**Kick-off: mobile measuring robot**

Our measuring department scans large riveted panels by hand, and every panel waits for it. We need a mobile base with a six-axis collaborative arm that drives to the panel and moves a laser line scanner over it. Vehicle and arm are to be our own design. We expect to build 25 a year. It is a premium product, but tooling must still pay at that number.

**Work**
- Payload 10 kg at the tool face, which must reach 1,150 mm from the arm's shoulder axis.
- The scanner's mounting face stands at least 200 mm ahead of the tool face, to keep the wrist out of the panel's frames.
- 24 V battery; two hours' work at 450 W average.

**Getting about**
- Up to its deck, the base stays within 1,000 x 700 mm and turns round within a 1.2 m circle.
- It drives at 0.8 m/s, up 4 % ramps and over 10 mm sills.
- The lift allows 175 kg ready to work, without payload.
- One person can push it away without power.

**Surroundings**
- Dry, heated hall with drilling dust; the arm's joints must keep it out.
- People work on all sides. The robot stops when they come close and has an emergency stop; safety functions to PL d.

**Given interfaces**
- Tool face: ISO 9409-1-50-4-M6.
- The arm also bolts to our calibration pedestal: four M8 screws on a 170 mm circle, with two 8 mm pins opposite each other on that circle, midway between screws.
- Scanner: four M5 threads, 10 mm deep, on a 63 mm circle. With its tracker target it weighs about 1.1 kg.
- Its controller (280 x 150 x 320 mm, 5.5 kg) and battery (180 x 100 x 200 mm, 3.2 kg) ride along.
- Two 6 mm cables join controller and scanner. In motion they may not bend tighter than 45 mm.

Processes and suppliers are open.

## Design

**1. Ten kilograms at arm's length**

I make the upper arm 612 mm and the forearm 572.3 mm, and the wrist adds 115.7 mm: 1,300 mm in all. The required 1,150 mm is then reached with the elbow still bent. Fully stretched, the payload alone asks 10 x 9.81 x 1.30 = 128 N m at the shoulder and 10 x 9.81 x 0.688 = 67 N m at the elbow. With the links' own weight I estimate 256 and 124 N m, to be tested.

**2. Turning between the stands**

Two driven wheels at mid-length and four corner castors turn the 890 x 580 mm body about its centre, in a circle of about 1.0 m. Driven wheels 100 mm from one end would sweep about 1.6 m. Four roller wheels could also move sideways, but they need four gearmotors, and their small rollers meet dust and sills.

The drive wheels are 125 mm across. A 4 % ramp with payload and the feet of section 3 asks 177 x 9.81 x 0.04 x 0.0625 = 4.3 N m from both together; each gearmotor is rated at 9 N m.

**3. Grip while driving, a stiff stance while measuring**

On a rigid frame, a 10 mm sill under the front castors would lift the drive wheels more than 5 mm off the floor. So each gearmotor hangs on a trailing 7.94 mm steel swing arm. It rises 165 x sin 7° = 20 mm and drops 14 mm. A gas strut presses the wheel down with 150 x 255 / 165 = 232 N, and the drive's own weight adds to that.

Parked, springs alone would be dangerous. The stretched arm, with a payload centred 100 mm ahead of the tool face, puts the centre of mass (256 + 13) / (165 x 9.81) = 166 mm to the side, and the deck units add about 8 mm on the right. A castor turned inward touches the floor only 165 mm out. The struts therefore lock when the wheel brakes drop. The drive wheels, 222 mm out, then carry too, and the support line lies at least 200 mm out. A shoulder brake that catches the falling arm at 416 N m could still tip the robot: 416 / (165 x 9.81) = 257 mm, plus the 8. So four feet, at least 300 mm from the centre line but within the 700 mm width and below the laser scanners' slot, must come down before the arm unfolds, and must lift by hand without power; they may weigh 12 kg together.

**4. Six axes from three joint sizes**

One joint size throughout would simplify stock. But a large gear unit weighs 3.6 kg and a small one 0.8 kg. Three large ones in the wrist would add 8.4 x 9.81 x 1.2 = 99 N m at the shoulder, which is then past its peak. I use two large, one medium and three small joints.

| Axis | Needed | Motor peak x 100 x 0.75 (gear efficiency) | Gear rated / peak |
|---|---|---|---|
| Base | acceleration only, on a level floor | 330 N m | 178 / 433 |
| Shoulder | 256 N m | 330 N m | 178 / 433 |
| Elbow | 124 N m | 150 N m | 87 / 204 |
| Each wrist | 24 N m from a payload centred 100 mm ahead of the tool face, about 2 from the links | 56 N m | 31 / 70 |

The motors' 2,000 and 3,000 rpm give 120 and 180°/s. Each hollow strain wave unit brings its own crossed roller bearing, so the housing needs no second output bearing.

**5. A brake that slips before the gear breaks**

A sprung pin drops between the six arms of a star wheel on the motor shaft. Stopped dead, the rotor would overload the gear. So the wheel is clamped between two bronze washers and, without shims, slips at 277 to 416, 134 to 201 and 44 to 66 N m at the three joint sizes, for a friction of 0.16 to 0.24. That lies below the gears' peaks and above the holding loads, though by only 8 % at shoulder and elbow if the friction is low. A payload centred 100 mm ahead of the tool face can ask 13 N m more of both, and the elbow's brake could then slip. The price is play: one arm's pitch is 60°, or 0.6° at the joint, so a stretched arm can sink about 14 mm at the shoulder, and 7 mm more at the elbow, before the pins catch. A slipping brake would let the arm down on whoever is below, so each clutch is shimmed on the bench to slip at 340 to 416 N m at the shoulder and 175 to 201 N m at the elbow, at least a quarter above the loads with that payload and still below the gears' peaks. Dry friction drifts, so at each start-up the motors push against the dropped pins with a hundredth of the lower limits, 3.4 and 1.75 N m, which their peaks of 4.4 and 2 N m allow. If a clutch slips, the arm stays braked until it is shimmed again.

**6. Links that need no pattern of their own**

Cast links would need a pattern for each length. I bond drawn 6061 tubes, 108 x 3 and 85 x 2.5 mm, onto turned ends, and a pin clocks each end so that the axes come out parallel. Every seam is a spigot in a socket with radial screws under a rubber band. Of the links, only the elbow bend is cast.

The foot takes the pedestal's screws and pins. One pin has a round hole and the other a slot, so small errors in their spacing do not jam it. The same foot bolts to the 12.7 mm aluminium deck.

**7. Wires inside, scanner cables outside**

Power and bus wires run through 12 mm bores in the joints and twist there. They are held on both sides of each joint. The scanner's two 6 mm cables would fill such a bore from wall to wall, so they run outside, gripped by eyes that open for service. The wrists draw cable from a 250 mm loop beside the forearm, held flat by a slotted guide.

**8. Stopping for people**

Two 270° safety laser scanners at opposite corners look through a slot between skirts and cover, and so see all round. Every stop first brakes arm and wheels under power. The emergency stop then opens twin contactors. Each wheel brake has a latching hand lever for pushing.

The 24 V, 40 Ah battery sits low between the wheels. A converter in the control box makes 48 V for the arm, which keeps its cable at 15 A continuous.

**9. Shapes for 25 robots a year**

- **Joint housings, elbow bend:** A356 sand castings, since a die would not pay. Seats get 2 mm of machining stock; gear and stator seats are bored in one chucking.
- **Flanges, shafts, tube ends, foot, head stem:** turned or milled aluminium.
- **Chassis, control box:** laser-cut, bent and welded steel. The largest pieces cannot be tumbled, so their cut edges are brushed by hand before coating.
- **Skirts, top cover:** thermoformed ABS with draft and rounded edges. Front and rear skirts share a form; only the front gets windows for isolator and charging socket.
- **Corners, joint caps, loom holders, loop guide:** printed PA12, without tools.
- **Bought:** gear units, motors, bearings, solenoids, gearmotors, castors, struts, battery, laser scanners, computers, contactors.

**10. Order of assembly**

1. Weld and coat the chassis; fit castors and drives from below.
2. Fit power inlets, skirts, laser scanners, battery and electronics tray; wire them.
3. Lower the cover; bolt the deck on.
4. Build each joint aside, from stator to drive board.
5. Join the base and shoulder joints on the bench, bolt the foot down and lower them onto it; build the arm outward from there, plugging each loom as its joint goes on, and close the joints with their caps.
6. Fit the scanner head, deck units and control box; lay the outside cables; hang the door.

For service, a joint's cap comes off with three screws. The feed and control cables part at plugs under the control box, so the deck lifts off with arm and box.

**11. Check against the brief**

- **Payload 10 kg:** at the tool face met on peak torque, for short moves: 256 of 330 N m at the shoulder, 124 of 150 at the elbow. Centred 100 mm ahead it takes about 137 at the elbow; under a tenth is left for acceleration and errors of weight, so the links must be weighed, and a stronger motor fitted if need be. How long the stretched arm can hold it is to be tested. Weak spot: at full stretch shoulder and elbow exceed their gears' rated torque; the gears' life must be calculated, and larger units chosen if it falls short. With the scanner head alone, about 2.4 kg, I estimate 165 of 178 and 79 of 87 N m, which the same weighing must confirm.
- **Reach:** met, 1,300 mm for 1,150.
- **Scanner stand-off:** met, 240 mm for 200.
- **Two hours at 450 W:** 24 x 40 / 450 = 2.1 h on paper; to be tested, as the margin is small. Aged to 80 % of its capacity, the battery lasts only 1.7 h, so we need one of about 47 Ah, some 2 kg heavier.
- **Base size:** met, 890 x 615 mm of 1,000 x 700 with castors turned outward; the feet, once drawn, must keep within the 700 mm. Above the deck, cable loops stand up to about 400 mm from the centre line.
- **Turning circle:** met, about 1.0 m of 1.2, and at most 1.13 m with the feet.
- **Speed:** met, 1.1 m/s for 0.8.
- **4 % ramp:** met on torque, 4.3 of 18 N m.
- **10 mm sill:** missed from a standstill, met with a run on paper; to be tested. From a standstill the front castors ask about 320 N, and the feet add about 40 N, but the wheels give only about 270 N at a friction of 0.5. Stiffer struts would not help, as the drive wheels need a friction of 0.65 to climb the edge themselves. At 0.8 m/s the robot carries 167 x 0.8² / 2 = 53 J, and lifting its whole weight 10 mm takes 167 x 9.81 x 0.01 = 16 J, so when stopped at a sill the vehicle computer backs it off half a metre and takes a run. To reach that speed again takes 53 / 0.5 = 106 N of the wheels' 270 N.
- **Mass:** within the limit of 175 kg on paper, about 155 kg when the parts are summed and up to 167 kg with the feet. Only 8 kg are left, or 6 with the larger battery, so the first robot must be weighed.
- **Pushing without power:** possible with both levers and the feet lifted; the force that it takes is to be tested.
- **Dust in the joints:** sealed gears and cap gaskets; to be tested. The control box is vented and will need cleaning. Metal dust can short its boards, so fan and vents must get filters, which the model lacks.
- **People on all sides:** missed while the arm is out. A shoulder brake that catches it at 416 N m asks for 257 + 8 = 265 mm of support to the side, and the wheels give as little as 200 mm. Without the feet of section 3 the robot could tip onto someone.
- **Stops to PL d:** two channels from stop button and laser scanners to contactors and wheel controller; to be calculated to ISO 13849-1, then tested. The scanners' fields must reach past the stretched arm by the stopping distance, which is still to be worked out.
- **Tool face, pedestal and scanner interfaces:** met, with four M6 on 50 mm, four M8 on 170 mm and four M5 on 63 mm.
- **Controller and battery on the deck:** not shown. The model counts the controller's 150 mm depth over its lugs; a case that deep would run 22 mm into the control box and about 16 mm into the scanner's battery. We must see its drawing, and move both units if so.
- **Cable radius 45 mm:** missed. I estimate 46 mm with the wrists within 90° of their working position, but 16 to 18 mm in the worst wrist positions, where the cables would wear early. With the scanner fitted, the arm's software must therefore keep the wrists within those 90°, at the cost of some scanning angles; the model still allows 360°. As 46 mm is barely enough, the bend must be measured on the first arm, and the limits narrowed if it is under 45 mm.
- **Tooling that pays:** not costed. Four casting patterns and three forming moulds must be priced and spread over 25 robots a year.

Two trade-offs remain. The shoulder joint meets the deck units after about 250° of base travel, so the path planner holds them as obstacles. Brake friction and the cable loop must be tried on the first arm.

The feet and the clutch shims are not yet in the model that follows. The feet's drive, guides and hand release, and the switches that keep the arm folded until all four bear on the floor, must be worked out before we release it for building.

design.py (build123d, millimetres) builds the pieces and their assembly, and ends with product, the parts list, where each made piece names the folder of its shop programs. Its other words: bodies: what moves as one, the first standing still; joins: how the copies of a body hold; joints: a tree, each at 0 in the pose drawn; stops: copies that meet at the end of a range; loops: pins that close a linkage; couples: gears, screws, belts and cables; rolls: how it runs on the floor; order: each copy with the way it comes from, and how far; show: about six seconds of the product at work; along: threaded on before the wire is fixed; yearly: how many are made in a year; spec: the ratings, loads, sizes and flows of such a product; drives: what moves each axis; tools: tool points with their payload; harnesses: wires and cables with their ends, holds and runs, cut to length. Part 1 of 5:

FILE: design.py
"""Mobile measuring robot: a two-wheel-drive vehicle, a six-axis 10 kg arm with its control box, and a laser scanner head."""

import math
from collections import defaultdict
from functools import cache
from typing import NamedTuple

from build123d import *


# ---------------------------------------------------------------- arm
ARM_Y = -65  # base axis on the deck
SHOULDER_HEIGHT, UPPER_ARM, FOREARM = 181, 612, 572.3
POSE = {"base": 33.5, "shoulder": 11.5, "elbow": -82, "wrist 1": -19, "wrist 2": 22, "wrist 3": 0}  # from the upright arm
ELBOW_LIMIT, JOINT_LIMIT, RATIO = 165, 360, 100
RIM_SLANT = 16  # of the cap's seat
CAST_STOCK = 2
SEAM_GAP, SLIDE_RING_T, BAND_T, CAP_WALL = 2, 1.7, 2, 2.5
CAP_LIP, CAP_LIP_H = 0.8, 4
SPONGE_T, SPONGE_GAP = 3, 2  # seals and pads are squeezed by a third
SEAT_PLAY, SPIGOT_PLAY = 0.03, 0.1
BAND_STRETCH, STRAP_STRETCH = 1.2, 1.1  # on the radius
CABLE_TUBE_D, CABLE_TUBE_WALL, SHAFT_BORE = 16, 2, 19
TUBE_BUSH_D, TUBE_BUSH_DEPTH, TUBE_BUSH_FLANGE = 13, 2.5, (17, 0.5)  # a polymer bush lines each end of the cable tube
TUBE_JOURNAL, TUBE_BEARING_D, TUBE_BEARING_W = 15, 21, 4  # bearing 6702: it centres the cable tube beside the output encoder
STAR_T, STAR_ARMS, STAR_ARM_W, WAVE_SPRING_H = 1.52, 6, 7, 1.46
# The hard star wheel slips between two dry bronze washers, which flats on the shaft drive. At a friction of 0.16 to 0.24 that is 277 to 416, 134 to 201
# and 44 to 66 N m at the joints: more than the rated load asks, less than the gear units' peaks. Shims under the wave spring bring the shoulder to
# at least 340 and the elbow to at least 175 N m.
FRICTION_T, CLUTCH_FLAT, CLUTCH_PLAY = 0.61, 1, 0.15
CODE_PILOT, CODE_PLAY = 2, 0.03  # the motor's code ring is centred in the tube bearing's seat
READ_HEAD_ANGLE = 160  # the code ring's read head lies on this radius and is turned to it, square to the ring's lines
RING_LIFT, RING_W, RING_FLAT, SPACER = 3, 4, (3.175, 0.4), (17, 18)  # the output ring stops on a spacer, and its screw bears on a flat
TUBE_RISE, HOLDER_W, HOLDER_FOOT, HOLDER_LEG, HOLDER_TIE, HOLDER_H = 9, 8, 3, (5, 9), 13, 5  # over the drive board
HOLDER_ANGLE, LOOM_TIE_HOLE = 180, 3.4  # where the looms are tied: over the cable tube, and on the bearing plate's rim
PLATE_FLANGE, BOARD_T, LEAD_SLOT, LEAD_FLOOR = 3, 1.6, 16, 1.5
POST_ANGLES, SOLENOID_ANGLE = (60, 180, 300), 120
SOLENOID_SCREWS, BRAKE_STROKE = [(8, -9), (8, 9)], 3.5  # from the pin's axis
PITCH = {2: 0.4, 2.5: 0.45, 3: 0.5, 4: 0.7, 5: 0.8, 6: 1, 8: 1.25, 12: 1.75}
CLEARANCE = {2.5: 2.9, 3: 3.4, 4: 4.5, 5: 5.5, 6: 6.6, 8: 9}
CAP_HEAD = {2.5: 4.5, 3: 5.5, 4: 7, 5: 8.5, 6: 10, 8: 13}
BUTTON_HEAD = {3: 5.7, 4: 7.6, 5: 9.5, 6: 10.5, 8: 14}
CLINCH_NUT = {3: (4.2, 6.3, 1.5), 4: (5.4, 7.9, 2), 5: (6.4, 8.7, 2)}  # shank, body, height
LOCK_NUT = {4: (7, 3.2, 5), 6: (10, 5.2, 7), 12: (18, 10.8, 14.4)}  # across flats, hexagon, height
PANEL_NUT_H = 5


class Gear(NamedTuple):
    """Hollow strain wave unit with its crossed roller bearing"""
    size: int
    od: float
    flange: float
    pcd: float
    screw: tuple
    body: float
    depth: float
    out_z: float
    length: float
    bore: float
    shaft: float
    out_d: float
    out_pcd: float
    out_screw: tuple
    in_d: float
    in_pcd: float
    in_screw: tuple
    rated: float
    peak: float
    grams: float


class Motor(NamedTuple):
    """Frameless 48 V motor, with its peak torque and the phase current for it"""
    od: float
    stack: float
    overhang: float
    gap_d: float
    bore: float
    rim: float
    torque: float
    rpm: float
    amps: float
    grams: tuple


class Module:
    """One size of joint. Its axis is z, towards the cap; the side port is on +x; the origin is where the two cross."""

    def __init__(self, name, d, wall, front, rim, top, cap_round, port, port_d, blend, spigot, depth, band, seam_at, seam_screw, seam_count,
                 ring, gear, motor, bearing, brake_spring, post_r, posts, loom_angle, plugs):
        vars(self).update({key: value for key, value in locals().items() if key != "self"})
        self.journal, self.bearing_od, self.bearing_w = bearing
        self.room = d / 2 - wall
        self.face = SEAM_GAP - front
        self.band_d = port_d + 2 * BAND_T
        self.skirt = gear.od + 0.6
        self.seat = gear.out_z - front
        self.input = gear.length - 1 - front
        self.stack = self.input + 3
        self.shoulder = self.stack + motor.stack
        self.shoulder_d = motor.od - 2 * motor.rim
        self.sleeve = motor.od / 2 + 4.5
        self.plate = self.shoulder + motor.overhang + 1.5
        self.plate_top = self.plate + 1 + self.bearing_w
        self.deck = self.plate_top - PLATE_FLANGE
        self.star = self.plate_top + WAVE_SPRING_H + FRICTION_T
        self.shaft_end = self.star + STAR_T + FRICTION_T
        self.hub_seat = self.plate_top + 3 + gear.in_screw[0]
        self.pin_r = self.journal / 2 + 11
        self.hub_r = self.journal / 2 + 4
        self.board = self.plate_top + posts[0]
        self.board_top = self.board + BOARD_T
        self.board_r = post_r + 4
        self.board_flat = self.board_r - 9
        self.post_top = self.board_top + posts[1]
        self.ring_seat = self.board_top + RING_LIFT
        self.tube_bearing = self.ring_seat - SPACER[1]
        self.tube_length = self.board_top + TUBE_RISE + front + depth
        self.out_sink = gear.out_screw[0] + 0.5


LARGE = Module("Large", d=152, wall=5, front=90, rim=60, top=97, cap_round=14, port=94, port_d=148, blend=5,
               spigot=138, depth=13, band=12.5, seam_at=6.5, seam_screw=(5, 16), seam_count=12, ring=18,
               gear=Gear(32, 147, 11, 132, (5, 20), 115, 32.5, 25, 65.5, 36, 44, 97, 72, (5, 16), 54, 45, (4, 60), 178, 433, 3600),
               motor=Motor(115, 25, 6.5, 87, 72, 2.8, 4.4, 2000, 18, (550, 370, 367)), bearing=(60, 78, 10), brake_spring=270, post_r=64, posts=(15, 45), loom_angle=-15,
               plugs={"tube": (-12, -46, 0), "port": (42, -30, 90), "motor": (42, 24, 90), "brake": (-42, 24, 90), "tube bus": (-34, -32, 0), "port bus": (48, -14, 90)})
MEDIUM = Module("Medium", d=120, wall=4.5, front=64, rim=47, top=77, cap_round=11, port=74, port_d=116, blend=3.5,
                spigot=107, depth=11, band=10, seam_at=5.3, seam_screw=(4, 12), seam_count=10, ring=15,
                gear=Gear(25, 115, 9, 102, (4, 16), 90, 27.5, 21, 55.5, 29, 35, 76, 57, (4, 12), 42, 35.5, (3, 40), 87, 204, 1600),
                motor=Motor(85, 13, 5.5, 63, 51, 2.2, 2, 3000, 12, (164, 168, 120)), bearing=(45, 55, 6), brake_spring=170, post_r=50, posts=(12, 30), loom_angle=-24,
                plugs={"tube": (-10, -36, 0), "port": (33, -25, 90), "motor": (33, 22, 90), "brake": (-35, 17, 90), "tube bus": (-27, -28, 0), "port bus": (38, -11, 90)})
SMALL = Module("Small", d=90, wall=4, front=58, rim=35, top=60, cap_round=10, port=57.7, port_d=86, blend=3.5,
               spigot=78, depth=9, band=8.5, seam_at=4.3, seam_screw=(3, 10), seam_count=8, ring=12,
               gear=Gear(17, 84, 7, 74, (3, 12), 64, 28.5, 20, 56.5, 19, 24, 54, 40, (3, 10), 32, 25.5, (3, 35), 31, 70, 800),
               motor=Motor(60, 10, 4.5, 43, 33, 1.8, 0.75, 3000, 4.5, (68, 70, 54)), bearing=(30, 37, 4), brake_spring=80, post_r=36, posts=(12, 15), loom_angle=-24,
               plugs={"tube": (-5, -27, 0), "port": (21, -19, 90), "motor": (22, 18, 90), "brake": (-27, 11, 90), "tube bus": (-18, -24, 0), "port bus": (26, -8, 90)})
ARM_AMPS, ELBOW_AMPS, WRIST_AMPS = 15, 10, 6  # at 48 V without end: into the base, the elbow and the first wrist
OUTPUT_RING_D, RING_SCREW_ANGLE = 32, 205


class Loom(NamedTuple):
    """The supply pair's wire, and how thick it lies with the bus pair"""
    wire: str
    d: float


ARM_LOOM, WRIST_LOOM = Loom("AWG16", 4.2), Loom("AWG20", 3)


def tube_loom(j):
    return ARM_LOOM if j is LARGE else WRIST_LOOM


UPPER_TUBE, FOREARM_TUBE = (108, 3), (85, 2.5)  # diameter, wall
TUBE_LAP, LAP_SKIM, GLUE_GAP = 25, 0.3, 0.2
LAP_PIN, LAP_PIN_AT = (4, 6), 10  # clocks each bonded end, so that the joints' axes come out parallel


class TubeEnd(NamedTuple):
    module: Module
    tube: tuple
    rise: float


SHOULDER_FLARE, ELBOW_COLLAR = TubeEnd(LARGE, UPPER_TUBE, 26), TubeEnd(MEDIUM, UPPER_TUBE, 12)
FOREARM_FLARE, WRIST_COLLAR = TubeEnd(MEDIUM, FOREARM_TUBE, 20), TubeEnd(SMALL, FOREARM_TUBE, 6)
BEND_LEG, BEND_RADIUS = 72, 60
UPPER_TUBE_LENGTH = UPPER_ARM - LARGE.port - MEDIUM.port - SHOULDER_FLARE.rise - ELBOW_COLLAR.rise
FOREARM_TUBE_LENGTH = FOREARM - BEND_LEG - SMALL.port - FOREARM_FLARE.rise - WRIST_COLLAR.rise

FOOT_D, FOOT_PCD, FOOT_LIP, FOOT_POCKET, FOOT_CABLE_Z = 190, 170, 13, 17, 23
FOOT_H = SHOULDER_HEIGHT - LARGE.front
TOOL_D, TOOL_LENGTH, TOOL_ROOM = 88, 58, 42
ISO_PILOT, ISO_RECESS, ISO_PCD = 63, 31.5, 50  # tool face to ISO 9409-1-50-4-M6
TOOL_BOARD_D, TOOL_POST_R, TOOL_POST_H, TOOL_SOCKET_Z = 68, 29.5, 8, 17
TIE_SADDLE, TIE_SADDLE_FLOOR = (10, 9, 7), 1.4  # under the tool board's last screw
TOOL_PLUGS = {"in": (0, -16), "socket": (0, 13), "bus": (-10, -13)}

# ---------------------------------------------------------------- head, from the tool face
ADAPTER_T, NECK_END, NECK_T, NECK_KEY = 11, 60, 22, 2  # the neck stands in a slot at each end
NECK_FOOT, NECK_TOP = ADAPTER_T - NECK_KEY, NECK_END + NECK_KEY
NECK_SIDE = [(14, NECK_FOOT), (14, NECK_TOP), (-28, NECK_TOP), (-32, 42, 40), (-14, 17, 7), (-14, NECK_FOOT)]  # a post, and a bowed brace beside it
NECK_WINDOW = [(-12, 21, 2.5), (-12, 55, 4), (-25, 55, 4), (-26.5, 43, 20)]
NECK_SCREWS, NECK_SCREW_GRIP = ((-7, 7), (-6, 7)), 12  # in its foot and in its top
HEAD_TUBE_D, HEAD_WAIST_D, HEAD_WAIST, HEAD_TUBE_END = 60, 50, 163, 228
HEAD_BORE, HEAD_FLOOR, HEAD_CROSS_SCREW = 40, 6, 220
BLOCK_D, BLOCK_Z, BLOCK_SHOULDER = 82, (200, 240), (4, 9)
BLOCK_PCD, BLOCK_SINK = 63, 23
SCANNER_ROWS = [(246, -43, 63, 75), (268, -41, 71, 79), (290, -35, 68, 80), (311, -27, 66, 77), (333, -17, 70, 72), (355, -2, 69, 62), (376, 18, 62, 46)]  # z, from x, to x, width
SCANNER_COLLAR, SCANNER_CORNER = 74, 0.4  # its sections' corner radius, as a part of their smaller side
RIM_LINE, RIM_W, RIM_PROUD = [(68, 246), (54, 272), (43, 295), (35, 318), (27, 335), (4, 346), (-20, 350)], 10, 2  # the frame between hood and optics
LAMP_AT, LAMP, CHEEK_SCREW = (-18, 265), (19, 15), (-3, 315)
LENS_AT, LENS_LOOK, LENS_D, LASER_AT = Vector(57, 34, 341), Vector(0.5, 1, 0), (44, 28), 283
SEAT_AT, SEAT_SLOPE = (-27, 306), 40  # of the tracker target on the scanner's back
TARGET_SIDE = [(0, 0), (92, 0, 3), (103, 27, 4), (56, 63, 4), (1, 26, 8), (-6, 10, 5)]  # along the seat, and up from it
TARGET_W, TARGET_SCREWS, TARGET_FOOT = 48, [(10, 0), (76, 8)], 12
TARGET_PRISM, PRISM_D, TARGET_LEDS = (56, 28), 18, [(10, 18), (56, 52), (91, 23), (36, 9)]
TARGET_LEAD, TARGET_SOCKET, HEAD_SOCKET = (32, 24), Vector(8, 43, 280), Vector(-10, 52, 250)
STALK_D, STALK_STUD, STALK_RELIEF, REFLECTOR_D = 5, 5, (2.3, 1.5), 8
LONG_STALK, SHORT_STALK = 40, 12
STALK_HUB, STALK_HUB_D, STALK_BOSS = (-37, 0, 386), 14, 10
# Each reflector's stalk: its length, the unit that carries it, the foot of its boss, and the way it points
STALKS = [(LONG_STALK, "target", STALK_HUB, (-5, -7, 3)), (LONG_STALK, "target", STALK_HUB, (-7, 5, -4)), (LONG_STALK, "target", STALK_HUB, (5, 0, 8)),
          (LONG_STALK, "target", (18, -12, 394), (9, 2, 0)), (SHORT_STALK, "target", (11, 16, 396), (5, 2, 8)),
          (SHORT_STALK, "hood", (-33, 10, 274), (-9, 2, 0)), (SHORT_STALK, "optics", (62, 0, 333), (1, 0, 0))]

# ---------------------------------------------------------------- vehicle
LENGTH, WIDTH, HEIGHT, CORNER = 890, 580, 352, 80
CORNER_X, CORNER_Y = WIDTH / 2 - CORNER, LENGTH / 2 - CORNER
COVER_RIM, COVER_WALL = 198, 3
COVER_SECTION = [(CORNER - 6, 302, 8), (38, 322, 16), (35, HEIGHT, 7)]  # out from the corner's centre, height, radius
FLOOR_GAP, SKIRT_RIM, SKIRT_T, SKIRT_INSET = 50, 135, 4, 4
PLATE_Z, PLATE_T = 155, 4.76
PLATE_TOP = PLATE_Z + PLATE_T
PLATE_X, PLATE_Y = WIDTH / 2 - SKIRT_INSET - 2 * SKIRT_T, LENGTH / 2 - SKIRT_INSET - 2 * SKIRT_T
WALL_X, WALL_Y, WALL_CUT, WALL_T, FRAME_Z = 195, 350, 60, 4.76, 340
WALL_BEND, WALL_GAP = 5.6, 1.6  # the two walls' ends stand apart
SIDE_END, BUMPER_X, GUARD_X, SKIRT_GAP, SKIRT_HOLE = 360, 205, 175, 1, 5
SKIRT_TOP, SKIRT_ROUND, SKIRT_DRAFT = PLATE_TOP + SKIRT_T, 2 * SKIRT_T, 3
SHELF_SEAT = SKIRT_T + 0.15  # screw heads and lights lie on the high spots of the formed wall's free side
END_APRON, SIDE_APRON, ARCH_RUN, ARCH_RADIUS, APRON_RADIUS = 97, 212, 28, 35, 16  # an apron's half width at its foot, and its sweep into the wheel arch
SHELF_DEPTH, END_RETURN, SIDE_RETURN, FOOT_RETURN = 66, 60, 36, 22  # how far a skirt's edges return: on the main plate, in the arches, under the apron
SIDE_SCREWS = [(230, y) for y in (-270, -60, 60, 270)]
END_SCREWS = [(x, -385) for x in (-140, 0, 140)]
CORNER_SCREWS = [(8, 50), (50, 8)]  # from the corner's centre
SONAR_X, SONAR_PITCH, SONAR_Z, SONAR_D = 118, 22, 148, 11
FRONT_FITTINGS_X, FRONT_FITTINGS_Z = 40, 92  # isolator and charging socket
BRACKET_Y, BRACKET_W, BRACKET_H, BRACKET_CHEEK, SKIRT_WINDOW = 412, 150, 97, 29, 46  # their steel bracket stands 21 behind the main plate's edge
ISOLATOR_W, ISOLATOR_DEPTH, ISOLATOR_SCREWS, ISOLATOR_TERMINALS = 56, 45, (22, 22), (11, 14)
WHEEL_D, TRACK, WHEEL_W = 125, 445, 40
AXLE_Z = WHEEL_D / 2
CASTOR_X, CASTOR_Y, CASTOR_TRAIL, CASTOR_W, CASTOR_STEM = 205, 335, 40, 32, 25
SWING_X, SWING_T, PIVOT_Y, PIVOT_Z, SWING = WALL_X - WALL_T, 7.94, 165, 68, (-7, 5)
STRUT_Y, STRUT_OUT, STRUT_STROKE, STRUT_FORCE = -90, 245, 60, 150
STRUT_D, STRUT_ROD, STRUT_TUBE, STRUT_EYE, STRUT_PIN, STRUT_SOLENOID = 22, 10, (14, 140), 18, (8, 10), 24
STRUT_FITTED = STRUT_OUT - (PIVOT_Y - STRUT_Y) * math.sin(math.radians(SWING[1]))
SPRING_POST, POST_SPIGOT = 12, 12
PIVOT_HEAD, PIVOT_PRESS, PIVOT_EYE = (32, 4), 0.05, 24  # the pin is pressed through the swing arm, with a 4 mm fillet weld round its head
STRUT_X = SWING_X - SPRING_POST - STRUT_PIN[1] / 2
MOTOR_AXIS, MOTOR_LENGTH = Vector(38, 30, -35), 165  # from the axle: forward, up, outward
LEVER_LENGTH, LEVER_LIFT, LEVER_SPINDLE = 105, 25, (8, 10)  # hand release of a wheel's brake, reached from the side behind the front castor
GEARMOTOR_SCREWS = [(y, z) for y in (-28, 28) for z in (-22, 22)]
BLOCK_LENGTH, BUSH_FLANGE, PIVOT_D, BUSH_D = 58, 3, 20, 26
PIVOT_LENGTH = BLOCK_LENGTH + 2 * BUSH_FLANGE + 0.4
PIVOT_BLOCK_X = SWING_X + SWING_T + PIVOT_LENGTH / 2
PIVOT_SCREWS = [(x, y) for x in (-19, 19) for y in (-15, 15)]
PIVOT_BLOCK_W, PIVOT_BLOCK_H = 50, PLATE_Z - FLOOR_GAP
BATTERY, TUB_Z, STRAP_SCREW = (198, 368, 135), FLOOR_GAP, 120
BATTERY_TOP = TUB_Z + WALL_T + BATTERY[2]
TRAY, TRAY_T, TRAY_POST, TRAY_POSTS = (290, 560), 2.28, 50, (130, 265)
TRAY_TOP = PLATE_TOP + TRAY_POST + TRAY_T
MOTOR_HOLE, END_HOLE_Y = (160, 170, 44), 312  # cable ways in the main plate
LIDAR_OUT, LIDAR_BACK, LIDAR_Z, LIDAR_SCREWS = 22, 54, 255, [(-15, 15), (15, 15)]
LIDAR_STANDOFF = (CORNER_X + CORNER_Y - WALL_X - WALL_Y + WALL_CUT) / math.sqrt(2) + LIDAR_OUT - LIDAR_BACK
CAMERA_Z, CAMERA_POSTS, CAMERA_EYES = 250, 35, 25
LEAD_HOLE_X, LEAD_HOLE_Z = 100, 183
LIGHT_W, SIDE_LIGHT, END_LIGHT = 40, 680, 376
DECK, DECK_T, DECK_BOLTS, DECK_HOLE = (484, 764), 12.7, (200, 335), (25, 270, 50)
DECK_TOP, DECK_EDGE = HEIGHT + DECK_T, 0.5

# ---------------------------------------------------------------- control box and deck units
BOX_W, BOX_H, BOX_DEPTH, DOOR_DEPTH, DOOR_GAP, BOX_T, BOX_BEND = 475, 325, 150, 22, SPONGE_GAP, 1.52, 1.6
BOX_FRAME_W, BOX_FRAME_T = 15, 3.04  # round the opening: it stiffens roof and floor, and carries the seal
BOX_X, BOX_Y, LEG_H, LEG_X, LEG_LENGTH, LEG_T = 25, 235, 65, 160, 140, 3.04
LEG_SCREW, LEG_SCREW_PITCH = 24, 90
HANDLE_SPAN, HANDLE_H, TOP_UNIT_SCREW = 118, 48, 28
STOP_LID, STOP_COLLAR, STOP_TOP = 72, 92, 120
STOP_STEM, STOP_GUIDE, STOP_TRAVEL = 22, 12, 5  # the mushroom's plunger, which latches when pressed
ON_ROOF = {"handle": (12, 105), "stop": (79, 48), "bridge": (-182, 65)}  # seen from the door: to the right, and from the back wall
HINGE_Y, HINGE_SCREW, LOCK_X, CAM_Z = 100, 11, -207, BOX_DEPTH - BOX_FRAME_T - 1
FAN_Y, FAN_Z, FAN_PITCH = 105, 78, 71.5
PANEL_POSTS = (203, 137)  # their screws' heads stand on the back wall
WALL_HOLE = (226, 143, 6.6)  # in each upper corner of the back wall, for hanging the box
PANEL, PANEL_POST, PANEL_T = (424, 292), 8, 1.9
PANEL_TOP = BOX_T + PANEL_POST + PANEL_T
HOOKS, HOOKS_AT, HOOKS_WINDOW, HOOKS_SCREWS = (230, 90), 18, (148, 66), (85, 29)  # the pendant's bracket on the door
BUSH_Z = 45
FLOOR_BUSHES = {"feed": (-12, 12), "link": (14, 6), "bridge": (-212, 6)}  # place along the wall, cable diameter
NETWORK_Y, NETWORK_PLUG = -140, (26, 56, 22)  # diameter, length, coupling thread
RESET_AT, RESET_DEPTH, RESET_TAB, RESET_TAB_PITCH, RESET_TRAVEL = (-30, 100), 30, 7, 5.5, 3  # on the hinged wall
ARM_SOCKET_AT, ARM_SOCKET_AXIS, ARM_PLUG, SOCKET_NOSE = (130, 0), 20, (28, 64, 23), 12  # on the back wall
CASE, CASE_AT, CASE_LUGS = (270, 93, 315), (100, 182), [(x, y) for x in (-115, 115) for y in (-60, 60)]
CASE_ROUND, CASE_SEAM, CASE_SEAM_X = 36, 1.5, 44
PACK, PACK_AT, PACK_LUGS = (122, 86, 190), (134, 78), [(-73, 0), (73, 0)]
LUG, LUG_T = 30, 6
CLAMP_AT, CLAMP_Z, CLAMP_TILT, CLAMP = (-150, ARM_Y), 22, 33, (22, 16, 38)  # it leans with the arm's cable, which comes down to the foot
CLAMP_BORE_AT, CLAMP_FOOT, CLAMP_SCREWS = 11.5, (16, 34, 3), [(0, 18), (0, 34)]
CABLE_SQUEEZE, HEAD_CABLE_D = 0.2, 6
CABLE_EYE, EYE_OUT, STRAP_AT, STRAP_SLANT, SADDLE_AT, SADDLE_SLANT = 13.2, 18, 222, -16, 258, 38
HEAD_STRAP_AT, HEAD_STRAP_TURN, SADDLE_TURN = 132, 115, -36
GUIDE_AT, GUIDE_TURN, GUIDE_BORE, GUIDE_W = 495, 72, 20, 12  # the ring that the cables slide in, under the forearm's end
LOOP_AT, LOOP_TURN, LOOP_D = 310, 4, 250  # the service loop that the wrists draw on
LOOP_SLOT, LOOP_RAIL, LOOP_FOOT = (280, 36, 18), (6, 18), (40, 50, 3)  # the slot's length, and its width at the root and at the tip
TIE_MOUNT_H = 4.5


class Unit(NamedTuple):
    """A cased electronic unit with two mounting ears and sockets on its lid"""
    what: str
    size: tuple
    at: tuple
    grams: float
    finish: str
    sockets: dict


SOCKETS = {"XT30": (13, 8), "XT60": (18, 11), "XT90": (24, 13), "SB50": (38, 18), "RJ45": (17, 16), "USB-A": (17, 9),
           "Micro-Fit 2x1": (7, 10), "Micro-Fit 2x2": (10, 10), "Micro-Fit 2x3": (13, 10), "Micro-Fit 2x4": (16, 10), "Micro-Fit 2x8": (28, 10)}
TRAY_UNITS = {
    "Fuse block": Unit("electronic fuse block 24 V, 50 A inlet, outlets 35, 25, 5 and 4 A, twice that for 5 s, reset by the isolator", (110, 60, 30), (20, 215), 350, "black plastic",
                       {"in": (-30, 12, "SB50"), "arm": (25, -14, "XT90"), "drive": (-38, -16, "XT90"), "logic": (-6, -18, "Micro-Fit 2x2"), "safety": (47, -14, "Micro-Fit 2x1")}),
    "Contactor": Unit("twin safety contactor 24 V 60 A, a coil for each of its two contacts in series, with mirror contacts", (60, 70, 40), (-105, 205), 450, "grey plastic",
                      {"in": (-10, 12, "XT90"), "out": (-10, -18, "XT90"), "coil": (18, -22, "Micro-Fit 2x3")}),
    "Wheel controller": Unit("two-channel motor controller 24 V 2 x 25 A, with two safe-torque-off inputs, quick stop input, brake and lock outputs and differential encoder inputs", (140, 110, 30), (-60, 85), 650, "blue paint",
                             {"in": (-40, 25, "XT90"), "right motor": (50, 10, "XT60"), "right encoder": (50, 40, "Micro-Fit 2x4"), "right lock": (55, -25, "Micro-Fit 2x1"),
                              "left motor": (-55, -15, "XT60"), "left encoder": (-55, -42, "Micro-Fit 2x4"), "left lock": (-25, -42, "Micro-Fit 2x1"), "bus": (10, -40, "Micro-Fit 2x2"),
                              "stop": (20, -8, "Micro-Fit 2x3")}),
    "Safety controller": Unit("programmable safety controller 24 V 6 W, PL d, with pulse-tested and delayed outputs, each limited to 1 A", (90, 110, 40), (90, 75), 400, "yellow plastic",
                              {"front": (10, 42, "Micro-Fit 2x4"), "rear": (30, -42, "Micro-Fit 2x4"), "link": (-26, 42, "Micro-Fit 2x8"), "supply": (34, 42, "Micro-Fit 2x1"),
                               "coil": (-32, 15, "Micro-Fit 2x3"), "wheels": (-32, -8, "Micro-Fit 2x3"), "bus": (-30, -42, "Micro-Fit 2x2")}),
    "Router": Unit("wireless router with three-port switch, 24 V 8 W", (90, 90, 28), (85, -55), 250, "white plastic",
                   {"bus": (-30, 20, "Micro-Fit 2x2"), "lan": (-20, -28, "RJ45"), "rear": (8, -28, "RJ45"), "front": (-5, 32, "RJ45")}),
    "Vehicle computer": Unit("fanless computer 24 V 40 W", (170, 110, 35), (0, -195), 1400, "black paint",
                             {"bus": (-50, 35, "Micro-Fit 2x2"), "lan": (65, 15, "RJ45"), "usb": (22, 35, "USB-A")})}
PANEL_UNITS = {
    "Converter": Unit("DC converter 24 V to 48 V 720 W, 1200 W for 5 s, current limiting, soft start by remote enable, standby output 24 V 2 A", (120, 230, 60), (-125, 5), 2400,
                      "aluminium", {"in": (10, -80, "XT90"), "out": (30, 70, "XT60"), "control": (42, 102, "Micro-Fit 2x2")}),
    "Arm contactor": Unit("twin DC safety contactor with blow-out magnets and mirror contacts, breaks 40 A at 60 V, coils 24 V", (60, 70, 40), (-25, 75), 450, "grey plastic",
                          {"in": (-12, 5, "XT60"), "out": (-5, -22, "XT60"), "coil": (16, 22, "Micro-Fit 2x3")}),
    "Arm computer": Unit("motion control computer 24 V 25 W, one network port with power", (140, 80, 35), (105, -75), 900, "stainless steel",
                         {"bus": (-20, 25, "Micro-Fit 2x2"), "bridge": (-50, -22, "RJ45"), "scanner": (-15, -22, "RJ45")}),
    "Braking resistor": Unit("braking resistor 3.9 ohm 100 W, 750 W for 2 s, aluminium clad", (30, 80, 20), (-25, -45), 200, "aluminium", {"in": (0, 20, "XT30")})}
VEHICLE_BOARD, VEHICLE_BOARD_AT = (150, 100), (-55, -55)
SAFETY_BOARD, SAFETY_BOARD_AT = (160, 105), (95, 78)
BOARD_POST, BOARD_MARGIN = 8, 5
VEHICLE_PLUGS = {"Fuse block": ("in", (55, 41), 0), "Vehicle computer": ("bus", (5, -42), 0), "Router": ("bus", (67, 0), 90), "Safety controller": ("bus", (67, 22), 90),
                 "Wheel controller": ("bus", (5, 42), 0), "Side light-1": ("light", (67, -22), 90), "Side light-2": ("light", (-67, 10), 90),
                 "End light-1": ("light", (-55, -42), 0), "End light-2": ("light", (-55, 42), 0), "Sonar-1": ("sonar", (-38, -42), 0), "Sonar-2": ("sonar", (-22, -42), 0),
                 "Sonar-3": ("sonar", (-22, 42), 0), "Sonar-4": ("sonar", (-38, 42), 0)}  # J1 onward: kind, place, turn
SAFETY_PLUGS = {"in": (-66, -14, 90), "arm": (52, -20, 0), "bus": (52, -44, 0), "resistor": (-56, -42, 0), "link": (-22, -45, 0), "computer": (14, -44, 0),
                "stop": (-16, 44, 0), "reset": (72, 10, 90), "contactor": (-72, 22, 90), "converter": (-50, 44, 0), "fan": (45, 45, 0)}  # J1 onward: place, turn
STOP_NETS, COIL_NETS = ("STOP_1A", "STOP_1B", "STOP_2A", "STOP_2B"), ("COIL_1", "COIL_2", "SAFE_COM", "SAFE_FEED", "MIRROR")
STOP_LINK_NETS = (*COIL_NETS, *STOP_NETS, "RESET", "GUARD_1", "GUARD_2", "FOLDED_1", "FOLDED_2", "STILL_1", "STILL_2")  # between the safety controller and the box


# ================================================================ features
UP, DOWN = (Align.CENTER, Align.CENTER, Align.MIN), (Align.CENTER, Align.CENTER, Align.MAX)
X, Y, Z = Vector(1, 0, 0), Vector(0, 1, 0), Vector(0, 0, 1)


def polar(radius, angle, z=0):
    return Vector(radius * math.cos(math.radians(angle)), radius * math.sin(math.radians(angle)), z)


def spread(count, start=0):
    return [start + 360 * k / count for k in range(count)]


def corners(x, y):
    return [(x, y), (-x, y), (-x, -y), (x, -y)]


def oblong(width, length, radius=0, at=(0, 0)):
    return [(at[0] + x, at[1] + y, radius) for x, y in corners(width / 2, length / 2)]


def frame(origin, z, x=None):
    return Plane(origin, x_dir=x, z_dir=z).location


def rounded(points, plane=Plane.XY):
    """A sketch through corners (x, y) or (x, y, radius), taken anticlockwise."""
    with BuildSketch(plane) as sketch:
        Polygon(*[p[:2] for p in points], align=None)
        for x, y, radius in (p for p in points if len(p) > 2 and p[2]):
            fillet(sketch.vertices().sort_by_distance((x, y, 0))[0], radius)
    return sketch.sketch


def half_section(points):
    """The sketch of a round piece, from corners (radius, z)."""
    return rounded(points, Plane.XZ)


class Holes(NamedTuple):
    """A pattern of like holes: spots are (mouth, direction); a tapped hole has its major diameter over the thread's length."""
    spots: list
    d: float
    depth: float
    thread: float = 0
    sink: float = 0
    reamed: bool = False
    fine_pitch: float = 0


def circle_of(radius, angles, z, way):
    return [(polar(radius, angle, z), way) for angle in angles]


def radial(radius, angles, z, place=Location()):
    return [((place * Pos(polar(radius, a, z))).position, (place * Pos(polar(-1, a))).position - place.position) for a in angles]


def drill(*patterns):
    """Cuts hole patterns in the part being built."""
    for holes in patterns:
        with Locations(*[frame(at, -way) for at, way in holes.spots]):
            Cylinder(holes.d / 2, holes.thread or holes.depth, align=DOWN, mode=Mode.SUBTRACT)
            if 0 < holes.thread < holes.depth:
                Cylinder((holes.d - PITCH[holes.d]) / 2, holes.depth, align=DOWN, mode=Mode.SUBTRACT)
            if holes.sink:
                Cone(holes.d / 2, holes.sink / 2, (holes.sink - holes.d) / 2, align=DOWN, mode=Mode.SUBTRACT)


class Panel(NamedTuple):
    """One flat face of a sheet piece. holes, taps and clinch nuts: (x, y, d). flanges: (edge's start, edge's end, angle, Panel), drawn about the edge's middle with y outward."""
    outline: list
    holes: list = ()
    taps: list = ()
    nuts: list = ()
    windows: list = ()
    flanges: list = ()

    def plain_holes(self):
        return [*self.holes, *((x, y, CLINCH_NUT[d][0]) for x, y, d in self.nuts)]


class Sheet(NamedTuple):
    t: float
    radius: float
    panel: Panel


def flap(width, length, wider=0, radius=0):
    """The outline of a plain flange; a wider one closes the corner of a box."""
    w, e = width / 2, width / 2 + wider
    return [(w, 0), *[(e, 0)] * bool(wider), (e, length, radius), (-e, length, radius), *[(-e, 0)] * bool(wider), (-w, 0)]


def edge_frame(a, b):
    return Pos((a[0] + b[0]) / 2, (a[1] + b[1]) / 2) * Rot(0, 0, math.degrees(math.atan2(a[1] - b[1], a[0] - b[0])))


def bend_centre(sheet, angle):
    return sheet.t + sheet.radius if angle > 0 else -sheet.radius


def panels(sheet, panel=None, place=Location()):
    """Each face of a sheet piece, with its place once bent."""
    panel = panel or sheet.panel
    yield place, panel
    for a, b, angle, flange in panel.flanges:
        centre = bend_centre(sheet, angle)
        yield from panels(sheet, flange, place * edge_frame(a, b) * Pos(0, 0, centre) * Rot(angle, 0, 0) * Pos(0, 0, -centre))


def fold(sheet):
    """A sheet piece: each face is a sketch extruded by the thickness, each bend a revolve of its edge."""
    with BuildPart() as part:
        for place, panel in panels(sheet):
            with BuildSketch(Plane(place)):
                add(rounded(panel.outline))
                for window in panel.windows:
                    add(rounded(window), mode=Mode.SUBTRACT)
                for x, y, d in (*panel.plain_holes(), *panel.taps):
                    with Locations((x, y)):
                        Circle(d / 2, mode=Mode.SUBTRACT)
            extrude(amount=sheet.t, dir=Plane(place).z_dir)
            for a, b, angle, _ in panel.flanges:
                edge = Plane(place * edge_frame(a, b))
                with BuildSketch(Plane(edge.origin + edge.z_dir * sheet.t / 2, edge.x_dir, edge.y_dir)):
                    Rectangle(math.dist(a[:2], b[:2]), sheet.t)
                revolve(axis=Axis(edge.origin + edge.z_dir * bend_centre(sheet, angle), edge.x_dir * angle), revolution_arc=abs(angle))
    return part.part


def pan(width, length, depth, t, radius, sides=({}, {}, {}, {}), **floor):
    """An open box by its outer sizes; sides holds the cut-outs of its walls at +y, -x, -y and +x."""
    edge = corners(width / 2 - t - radius, length / 2 - t - radius)
    walls = [(a, b, 90, Panel(flap(math.dist(a, b), depth - t - radius, radius - 0.2), **cuts)) for a, b, cuts in zip(edge, edge[1:] + edge[:1], sides)]
    return Sheet(t, radius, Panel(edge, flanges=walls, **floor))


def tube(d, wall, length):
    with BuildPart() as part:
        with BuildSketch():
            Circle(d / 2)
            Circle(d / 2 - wall, mode=Mode.SUBTRACT)
        extrude(amount=length)
    return part.part


# ================================================================ standard parts
def socket_screw(d, length, head, key):
    top = max(z for _, z in head)
    with BuildPart() as screw:
        revolve(half_section([(0, -length), (0.38 * d, -length), (d / 2, 0.12 * d - length), *head, (0, top)]), Axis.Z)
        with BuildSketch(Plane.XY.offset(top)):
            RegularPolygon(key / 2, 6, major_radius=False)
        extrude(amount=-0.4 * d, mode=Mode.SUBTRACT)
    return screw.part


def make_cap_screw(d, length):
    r = CAP_HEAD[d] / 2
    return socket_screw(d, length, [(d / 2, 0), (r, 0), (r, 0.9 * d), (0.9 * r, d)], {2.5: 2, 3: 2.5, 4: 3, 5: 4, 6: 5, 8: 6}[d])


def make_button_screw(d, length):
    r = BUTTON_HEAD[d] / 2
    return socket_screw(d, length, [(d / 2, 0), (r, 0), (r, 0.08 * d), (0.8 * r, 0.34 * d), (0.45 * r, 0.55 * d)], {3: 2, 4: 2.5, 5: 3, 6: 4, 8: 5}[d])


def make_sunk_screw(d, length):
    return socket_screw(d, length, [(d / 2, -0.62 * d), (1.12 * d, 0)], {3: 2, 4: 2.5, 5: 3, 6: 4}[d])


def make_post(d, length, stud):
    """Male-female hexagon standoff."""
    with BuildPart() as post:
        with BuildSketch():
            RegularPolygon({3: 5.5, 4: 7, 5: 8}[d] / 2, 6, major_radius=False)
        extrude(amount=length)
        Cylinder(d / 2, stud, align=DOWN)
        drill(Holes([(Z * length, -Z)], d, post_thread(d, length)))
    return post.part


def post_thread(d, length):
    return min(2.5 * d, length - 1)


def make_dowel(d, length):
    with BuildPart() as pin:
        Cylinder(d / 2, length, align=UP)
        chamfer(pin.edges().filter_by(GeomType.CIRCLE), 0.5)
    return pin.part


def make_large_washer():
    return tube(24, 7.8, 2)


def make_lock_nut(d):
    flats, hexagon, height = LOCK_NUT[d]
    with BuildPart() as nut:
        with BuildSketch():
            RegularPolygon(flats / 2, 6, major_radius=False)
        extrude(amount=hexagon)
        Cylinder(0.45 * flats, height, align=UP)
        Cylinder(d / 2, height, align=UP, mode=Mode.SUBTRACT)
    return nut.part


def make_clinch_nut(d):
    shank, body, height = CLINCH_NUT[d]
    with BuildPart() as nut:
        revolve(half_section([(d / 2, -0.9), (shank / 2, -0.9), (shank / 2, 0), (body / 2, 0), (body / 2, height), (d / 2, height)]), Axis.Z)
    return nut.part


def make_ring_screw():
    return socket_screw(2, 6, [(1, 0)], 0.9)


def make_tie_mount():
    with BuildPart() as mount:
        extrude(rounded(oblong(19, 19, 2)), 1.5)
        Box(9, 9, TIE_MOUNT_H, align=UP)
        with Locations((0, 0, 1.5)):
            Box(5, 9, 1.8, align=UP, mode=Mode.SUBTRACT)
    return mount.part


def make_tie_saddle():
    with BuildPart() as saddle:
        extrude(rounded(oblong(*TIE_SADDLE[:2], 1)), TIE_SADDLE[2])
        with Locations((0, 0, TIE_SADDLE[2] - 1.2)):
            Box(3, TIE_SADDLE[1], 1.3, align=DOWN, mode=Mode.SUBTRACT)
        drill(Holes([(Z * 0, Z)], 3.2, TIE_SADDLE_FLOOR), Holes([(Z * TIE_SADDLE_FLOOR, Z)], 6, TIE_SADDLE[2]))
    return saddle.part


def make_cable_bush(d):
    """Rubber strain relief for a cable of diameter d; its barb snaps behind the wall of a hole 6 larger."""
    r, bore = d / 2, d / 2 - CABLE_SQUEEZE
    with BuildPart() as bush:
        revolve(half_section([(bore, -6), (r + 2.5, -6), (r + 3.8, -1.7), (r + 3.05, -1.7), (r + 3.05, 0), (r + 5.5, 0), (r + 5.5, 3), (r + 2, 8), (bore, 8)]), Axis.Z)
    return bush.part


# ================================================================ joint modules
def port_frame(j):
    """The side port's face, z outward."""
    return Pos(j.port, 0, 0) * Rot(0, 90, 0)


def rim_frame(j):
    return Pos(0, 0, j.rim) * Rot(0, -RIM_SLANT, 0)


def seam_spots(j, radius, place=Location()):
    return radial(radius, spread(j.seam_count, 180 / j.seam_count), -j.seam_at, place)


def port_holes(j, place):
    """Countersunk holes round a port; the seam band hides them."""
    d = j.seam_screw[0]
    return Holes(seam_spots(j, j.port_d / 2, place), CLEARANCE[d], (j.port_d - j.spigot) / 2 + 1, sink=2.24 * d + 0.4)


def seam_grip(j):
    return j.seam_screw[1] - (j.port_d - j.spigot) / 2


def gear_holes(j):
    d, length = j.gear.screw
    return Holes(circle_of(j.gear.pcd / 2, spread(12), j.seat, Z), d, length - j.gear.flange + 4.5, thread=length - j.gear.flange + 2)


def deck_holes(j):
    return Holes(circle_of(j.post_r, POST_ANGLES, j.deck, -Z), 3, 9, thread=7)


def lead_slot_ends(j):
    return j.shoulder_d / 2 - LEAD_SLOT / 2, j.room - 0.5 - LEAD_SLOT / 2


@cache
def housing_skin(j, stock=0):
    """The barrel and its side port, blended, and cut off at the cap's slanted seat."""
    with BuildPart() as skin:
        with Locations((0, 0, j.face - stock)):
            Cylinder(j.d / 2, j.top - j.face + stock, align=UP, rotation=(0, 0, 180))
        with Locations(Rot(0, 90, 0)):
            Cylinder(j.port_d / 2, j.port + stock, align=UP)
        fillet(skin.edges().filter_by(GeomType.BSPLINE), j.blend)
        split(bisect_by=Plane(rim_frame(j)).offset(stock), keep=Keep.BOTTOM)
    return skin.part


@cache
def housing_core(j, past=5):
    """The cored room: gear seat, relief, stator sleeve, board room, and the cable way from there into the port"""
    skirt, pilot, bore = j.skirt / 2 - CAST_STOCK, j.gear.body / 2 - CAST_STOCK, j.shoulder_d / 2 - CAST_STOCK
    ring, sleeve, deck = j.seat + j.ring, j.stack - 3, j.deck + CAST_STOCK
    with BuildPart() as core:
        with BuildSketch(Plane.YZ.offset(0.28 * j.d)):
            Circle(j.spigot / 2 - CAST_STOCK)
        extrude(amount=j.port + past - 0.28 * j.d)
        revolve(half_section([(0, j.face), (j.d / 2, j.face), (j.d / 2, ring), (0, ring)]), Axis.Z, mode=Mode.SUBTRACT)
        revolve(half_section([(0, sleeve), (j.sleeve, sleeve), (j.sleeve, deck), (0, deck)]), Axis.Z, mode=Mode.SUBTRACT)
        revolve(half_section([(0, j.face - past), (skirt, j.face - past), (skirt, j.seat - CAST_STOCK, 2), (pilot, j.seat - CAST_STOCK), (pilot, ring), (j.room, ring, 3),
                              (j.room, sleeve, 3), (bore, sleeve), (bore, deck), (j.room, deck, 2), (j.room, j.top + past), (0, j.top + past)]), Axis.Z)
    return core.part


def make_housing(j):
    start, end = lead_slot_ends(j)
    with BuildPart() as housing:
        add(housing_skin(j))
        add(housing_core(j), mode=Mode.SUBTRACT)
        revolve(half_section([(0, j.face), *housing_bores(j), (0, j.deck + CAST_STOCK + 1)]), Axis.Z, mode=Mode.SUBTRACT)
        with Locations((0, 0, j.deck)):
            Cylinder(j.room - 0.4, CAST_STOCK + 3, align=UP, mode=Mode.SUBTRACT)
        with BuildSketch(Plane.XY.offset(j.shoulder + LEAD_FLOOR)):  # way for the motor's leads
            with Locations(((start + end) / 2, 0)):
                SlotCenterToCenter(end - start, LEAD_SLOT)
        extrude(amount=j.deck - j.shoulder, mode=Mode.SUBTRACT)
        bore_port(j, port_frame(j))
        drill(gear_holes(j), deck_holes(j))
    return housing.part


def housing_bores(j):
    """Skirt, gear pilot, stator seat and its shoulder, each with a lead-in"""
    skirt, pilot, stator = j.skirt / 2, (j.gear.body + SEAT_PLAY) / 2, (j.motor.od + SEAT_PLAY) / 2
    step = [(pilot, j.stack - 3), (stator, j.stack - 1)] if stator < pilot else []
    return [(skirt + 0.4, j.face), (skirt, j.face + 0.4), (skirt, j.seat), (pilot + 0.6, j.seat), (pilot, j.seat + 0.6), *step,
            (stator, j.shoulder), (j.shoulder_d / 2, j.shoulder), (j.shoulder_d / 2, j.deck + CAST_STOCK + 1)]


def bore_port(j, place):
    """The socket for a spigot: bore, shoulder, lead-in and screw holes."""
    with Locations(place):
        Cylinder(j.spigot / 2, j.depth, align=DOWN, mode=Mode.SUBTRACT)
        Cone(j.spigot / 2 - 0.5, j.spigot / 2 + 0.5, 1, align=DOWN, mode=Mode.SUBTRACT)
    drill(port_holes(j, place))


def make_cap(j):
    r, low = j.d / 2, j.rim - j.d / 4
    with BuildPart() as dome:
        revolve(half_section([(0, low), (r, low), (r, j.top, j.cap_round), (0, j.top)]), Axis.Z)
    with BuildPart() as room:
        revolve(half_section([(0, low), (r - CAP_WALL, low), (r - CAP_WALL, j.top - CAP_WALL, j.cap_round - CAP_WALL), (0, j.top - CAP_WALL)]), Axis.Z)
        extrude(cap_pockets(j, 11, j.post_top), 20, mode=Mode.SUBTRACT)
    with BuildPart() as cap:
        with Locations((0, 0, low)):  # raised lip along the rim
            Cylinder(r + CAP_LIP, j.top - low, align=UP)
        split(bisect_by=Plane(rim_frame(j)).offset(SPONGE_GAP + CAP_LIP_H), keep=Keep.BOTTOM)
        add(dome.part)
        add(room.part, mode=Mode.SUBTRACT)
        extrude(cap_pockets(j, 7, j.post_top + CAP_WALL), 20, mode=Mode.SUBTRACT)
        drill(Holes(circle_of(j.post_r, POST_ANGLES, j.post_top + CAP_WALL, -Z), CLEARANCE[3], CAP_WALL))
        split(bisect_by=Plane(rim_frame(j)).offset(SPONGE_GAP), keep=Keep.TOP)
    return cap.part


def cap_pockets(j, width, z):
    with BuildSketch(Plane.XY.offset(z)) as pockets:
        with PolarLocations(j.post_r + 8, len(POST_ANGLES), POST_ANGLES[0]):
            SlotCenterToCenter(16, width)
    return pockets.sketch


def gasket_radii(j):
    return [(r / math.cos(math.radians(RIM_SLANT)), r) for r in (j.d / 2, j.room + 0.5)]


def make_gasket(j):
    outer, inner = gasket_radii(j)
    with BuildPart() as gasket:
        with BuildSketch():
            Ellipse(*outer)
            Ellipse(*inner, mode=Mode.SUBTRACT)
        extrude(amount=SPONGE_T)
    return gasket.part


def make_band(j):
    return tube(j.band_d, BAND_T + BAND_STRETCH, j.band)


def slide_ring_section(j):
    lip, bore = j.skirt / 2 + 0.04, j.skirt / 2 - 2
    return [(bore, -SLIDE_RING_T), (j.d / 2, -SLIDE_RING_T), (j.d / 2, 0), (lip, 0), (lip, 2.6), (lip - 0.4, 3), (bore, 3)]


def make_slide_ring(j):
    with BuildPart() as ring:
        revolve(half_section(slide_ring_section(j)), Axis.Z)
    return ring.part


def output_flange_section(j):
    r, bore, pilot, relief = (j.spigot - SPIGOT_PLAY) / 2, TUBE_JOURNAL / 2, (j.gear.out_d + SEAT_PLAY) / 2, j.gear.shaft / 2 + 1
    return [(bore, -j.depth), (r - 0.5, -j.depth), (r, 0.5 - j.depth), (r, 2), (pilot + 0.4, 2), (pilot, 1.6), (pilot, 0), (relief, 0), (relief, -2), (bore, -2)]


def output_flange_holes(j):
    d, spots = j.gear.out_screw[0], circle_of(j.gear.out_pcd / 2, spread(12), -j.depth, Z)
    return [Holes(spots, CLEARANCE[d], j.depth), Holes(spots, CAP_HEAD[d] + 1, j.out_sink),
            Holes(seam_spots(j, j.spigot / 2), j.seam_screw[0], seam_grip(j) + 4, thread=seam_grip(j) + 2)]


def make_output_flange(j):
    with BuildPart() as flange:
        revolve(half_section(output_flange_section(j)), Axis.Z)
        drill(*output_flange_holes(j))
    return flange.part

def cable_tube_section(j):
    """From the output flange's outer face: spigot, shoulder, and the journal for bearing, spacer and encoder ring; a bush's seat in each end."""
    r, bore, seat, end = CABLE_TUBE_D / 2, CABLE_TUBE_D / 2 - CABLE_TUBE_WALL, (TUBE_JOURNAL - SEAT_PLAY) / 2, j.tube_length
    shoulder, journal, bush = j.depth - 2, j.depth + j.front + j.tube_bearing - TUBE_BEARING_W - 1, TUBE_BUSH_D / 2
    mouth = [(bore, TUBE_BUSH_DEPTH + 0.6), (bush, TUBE_BUSH_DEPTH + 0.1), (bush, 0.3), (bush + 0.3, 0), (seat - 0.3, 0), (seat, 0.3)]
    return [*mouth, (seat, shoulder), (r, shoulder), (r, journal), (seat, journal), *((radius, end - z) for radius, z in mouth[::-1])]


def ring_flat(j):
    """The middle of the flat for the output ring's screw, in the cable tube's frame."""
    return Vector(TUBE_JOURNAL / 2 - RING_FLAT[1], 0, j.depth + j.front + j.ring_seat + RING_W / 2)


def make_cable_tube(j):
    with BuildPart() as pipe:
        revolve(half_section(cable_tube_section(j)), Axis.Z)
        with Locations(frame(ring_flat(j), X, Z)):
            Box(RING_FLAT[0], CABLE_TUBE_D, CABLE_TUBE_WALL, align=UP, mode=Mode.SUBTRACT)
    return pipe.part


def make_tube_bush():
    bore, r, (flange, t) = CABLE_TUBE_D / 2 - CABLE_TUBE_WALL, TUBE_BUSH_D / 2 + 0.04, TUBE_BUSH_FLANGE
    with BuildPart() as bush:
        revolve(half_section([(bore, -TUBE_BUSH_DEPTH), (r - 0.2, -TUBE_BUSH_DEPTH), (r, 0.5 - TUBE_BUSH_DEPTH), (r, 0), (flange / 2, 0), (flange / 2, t), (bore, t, 0.8)]), Axis.Z)
    return bush.part


SPACER_SECTION = [((TUBE_JOURNAL + SPIGOT_PLAY) / 2, 0), (SPACER[0] / 2, 0), (SPACER[0] / 2, SPACER[1]), ((TUBE_JOURNAL + SPIGOT_PLAY) / 2, SPACER[1])]


def make_ring_spacer():
    with BuildPart() as spacer:
        revolve(half_section(SPACER_SECTION), Axis.Z)
    return spacer.part


def motor_shaft_section(j):
    bore, pilot, collar, seat = SHAFT_BORE / 2, (j.gear.in_d + SEAT_PLAY) / 2, j.motor.bore / 2 + 2, (j.motor.bore - SEAT_PLAY) / 2
    journal, step, end = j.journal / 2 + 0.005, j.journal / 2 + (j.bearing_od - j.journal) / 7, j.shaft_end - j.input
    rotor, bearing, recess, floor = j.shoulder - j.input, j.plate + 1 - j.input, TUBE_BEARING_D / 2 - 0.005, j.tube_bearing - TUBE_BEARING_W - j.input
    return [(bore, 0), (pilot, 0), (pilot, -2.1), (pilot + 0.4, -2.5), (collar, -2.5), (collar, 3), (seat, 3), (seat, rotor + 0.5), (step, rotor + 3.5),
            (step, bearing), (journal, bearing), (journal, end - 0.3), (journal - 0.3, end), (recess + 0.3, end), (recess, end - 0.3),
            (recess, floor), (bore, floor)]


def motor_shaft_holes(j):
    return Holes(circle_of(j.gear.in_pcd / 2, spread(6), j.shaft_end - j.input, -Z), {3: 3.2, 4: 4.8}[j.gear.in_screw[0]], j.shaft_end - j.input)


def clutch_flats(j):
    """How far the two flats lie from the axis, and where they begin along the shaft."""
    return j.journal / 2 - CLUTCH_FLAT, j.plate_top + WAVE_SPRING_H - 0.5 - j.input


def make_motor_shaft(j):
    across, start = clutch_flats(j)
    with BuildPart() as shaft:
        revolve(half_section(motor_shaft_section(j)), Axis.Z)
        with Locations((0, 0, start)), PolarLocations(across + CLUTCH_FLAT, 2, 90):
            Box(2 * CLUTCH_FLAT, j.journal, j.shaft_end - j.plate_top, align=UP, mode=Mode.SUBTRACT)
        drill(motor_shaft_holes(j))
    return shaft.part


def bearing_plate_section(j):
    """The gear unit locates the shaft along its axis, so the outer race finds its own height, clear of the lip, before its glue sets."""
    seat, pilot, r, deck, top = (j.bearing_od + SEAT_PLAY) / 2, (j.shoulder_d - SPIGOT_PLAY) / 2, j.room - 1, j.deck - j.plate, j.plate_top - j.plate
    return [(seat - 1, 0), (pilot - 0.4, 0), (pilot, 0.4), (pilot, deck), (r, deck), (r, top - 0.4), (r - 0.4, top), (seat + 0.3, top), (seat, top - 0.3), (seat, 0.6), (seat - 1, 0.6)]


def solenoid_frame(j):
    return Rot(0, 0, SOLENOID_ANGLE) * Pos(j.pin_r, 0, j.plate_top)


def bearing_plate_holes(j):
    solenoid = [((solenoid_frame(j) * Pos(x, y, -j.plate)).position, -Z) for x, y in SOLENOID_SCREWS]
    through = PLATE_FLANGE if j.pin_r + SOLENOID_SCREWS[0][0] > j.shoulder_d / 2 else j.plate_top - j.plate
    return [Holes(circle_of(j.post_r, POST_ANGLES, j.plate_top - j.plate, -Z), CLEARANCE[3], PLATE_FLANGE), Holes(solenoid, 2.5, through, thread=through),
            Holes(circle_of(j.room - 4.5, [j.loom_angle], j.plate_top - j.plate, -Z), LOOM_TIE_HOLE, PLATE_FLANGE)]


def make_bearing_plate(j):
    with BuildPart() as plate:
        revolve(half_section(bearing_plate_section(j)), Axis.Z)
        drill(*bearing_plate_holes(j))
    return plate.part


def make_star_wheel(j):
    with BuildPart() as star:
        with BuildSketch() as outline:
            Circle(j.hub_r + 1)
            with PolarLocations(0, STAR_ARMS, 180 / STAR_ARMS):
                Rectangle(j.pin_r + 2.5, STAR_ARM_W, align=(Align.MIN, Align.CENTER))
            fillet(outline.vertices(), 1)
            Circle(j.journal / 2 + CLUTCH_PLAY, mode=Mode.SUBTRACT)
        extrude(amount=STAR_T)
    return star.part


def make_friction_washer(j):
    with BuildSketch() as bore:
        Circle(j.journal / 2 + CLUTCH_PLAY)
        Rectangle(j.d, 2 * (clutch_flats(j)[0] + CLUTCH_PLAY), mode=Mode.INTERSECT)
    with BuildPart() as washer:
        with BuildSketch():
            Circle(j.hub_r)
            add(bore.sketch, mode=Mode.SUBTRACT)
        extrude(amount=FRICTION_T)
    return washer.part


def make_loom_holder(j):
    """Stands under one of the board's posts, its lip on the board's edge, and reaches in along x to the loom over the cable tube"""
    edge, tip, low, high = j.board_r + 0.1, tube_loom(j).d / 2, HOLDER_TIE - HOLDER_H / 2, HOLDER_TIE + HOLDER_H / 2
    back, front = (j.post_r - step for step in HOLDER_LEG)
    side = [(front, 0), (edge, 0), (edge, -BOARD_T), (edge + 1.2, -BOARD_T), (edge + 1.2, HOLDER_FOOT), (back, HOLDER_FOOT, 0.5), (back, high, 3), (tip, high, 0.8), (tip, low, 0.8),
            (OUTPUT_RING_D / 2, low), (front, low - HOLDER_H, 1)]
    with BuildPart() as holder:
        extrude(rounded(side, Plane.XZ), HOLDER_W / 2, both=True)
        with Locations((tip + 3, 0, HOLDER_TIE)):  # slot for the tie
            Box(1.5, HOLDER_W, 2.8, mode=Mode.SUBTRACT)
        drill(Holes([(X * j.post_r, Z)], CLEARANCE[3], HOLDER_FOOT))
    return holder.part


def make_drive_board(j):
    with BuildPart() as board:
        with BuildSketch():
            Circle(j.board_r)
            Circle(CABLE_TUBE_D / 2 + 1, mode=Mode.SUBTRACT)
            with Locations((j.board_flat, 0)):  # the wires pass here into the port
                Rectangle(20, j.d, align=(Align.MIN, Align.CENTER), mode=Mode.SUBTRACT)
            with PolarLocations(j.pin_r - 6.5, 1, SOLENOID_ANGLE):
                RectangleRounded(50, 14, 1, align=(Align.MIN, Align.CENTER), mode=Mode.SUBTRACT)
            with PolarLocations(j.post_r, len(POST_ANGLES), POST_ANGLES[0]):
                Circle(1.6, mode=Mode.SUBTRACT)
        extrude(amount=BOARD_T)
    return board.part


# Bought parts of a joint stand in the module's own frame
def make_gear_case(j):
    g, nose = j.gear, 3 - j.front
    with BuildPart() as case:
        revolve(half_section([(g.out_d / 2 + 0.45, nose), (g.body / 2, nose), (g.body / 2, j.seat - g.flange), (g.od / 2, j.seat - g.flange), (g.od / 2, j.seat - 0.5),
                              (g.od / 2 - 0.5, j.seat), (g.body / 2, j.seat), (g.body / 2, j.seat + g.depth - 0.8), (g.body / 2 - 0.8, j.seat + g.depth),
                              (g.shaft / 2 + 0.45, j.seat + g.depth), (g.shaft / 2 + 0.45, j.seat - 2), (g.out_d / 2 + 0.45, j.seat - 2)]), Axis.Z)
        drill(Holes(circle_of(g.pcd / 2, spread(12), j.seat, -Z), g.screw[0] + 0.5, g.flange))
    return case.part


def gear_output_holes(j):
    return Holes(circle_of(j.gear.out_pcd / 2, spread(12), -j.front, Z), j.gear.out_screw[0], 2 * j.gear.out_screw[0])


def make_gear_output(j):
    r, bore = j.gear.out_d / 2, j.gear.shaft / 2 + 0.45
    with BuildPart() as output:
        revolve(half_section([(bore, -j.front), (r - 0.5, -j.front), (r, 0.5 - j.front), (r, j.seat - 2.3), (bore, j.seat - 2.3)]), Axis.Z)
        drill(gear_output_holes(j))
    return output.part


def wave_generator_holes(j):
    return Holes(circle_of(j.gear.in_pcd / 2, spread(6), j.input, -Z), j.gear.in_screw[0], j.input - j.seat - j.gear.depth + 0.6)


def make_wave_generator(j):
    g, hub = j.gear, j.seat + j.gear.depth + 0.4
    with BuildPart() as shaft:
        revolve(half_section([(g.bore / 2, -j.front - 1), (g.shaft / 2, -j.front - 1), (g.shaft / 2, hub), (g.in_d / 2, hub), (g.in_d / 2, j.input - 0.5),
                              (g.in_d / 2 - 0.5, j.input), (g.bore / 2, j.input)]), Axis.Z)
        drill(wave_generator_holes(j))
    return shaft.part


def stator_slots(j, play):
    with BuildSketch(Plane.XY.offset(j.stack)) as slots:
        with PolarLocations(j.motor.gap_d / 2 + 1 + play, 18):
            Rectangle((j.shoulder_d - j.motor.gap_d) / 2 - 2.5 - 2 * play, j.motor.gap_d / 10 - 2 * play, align=(Align.MIN, Align.CENTER))
    return slots.sketch
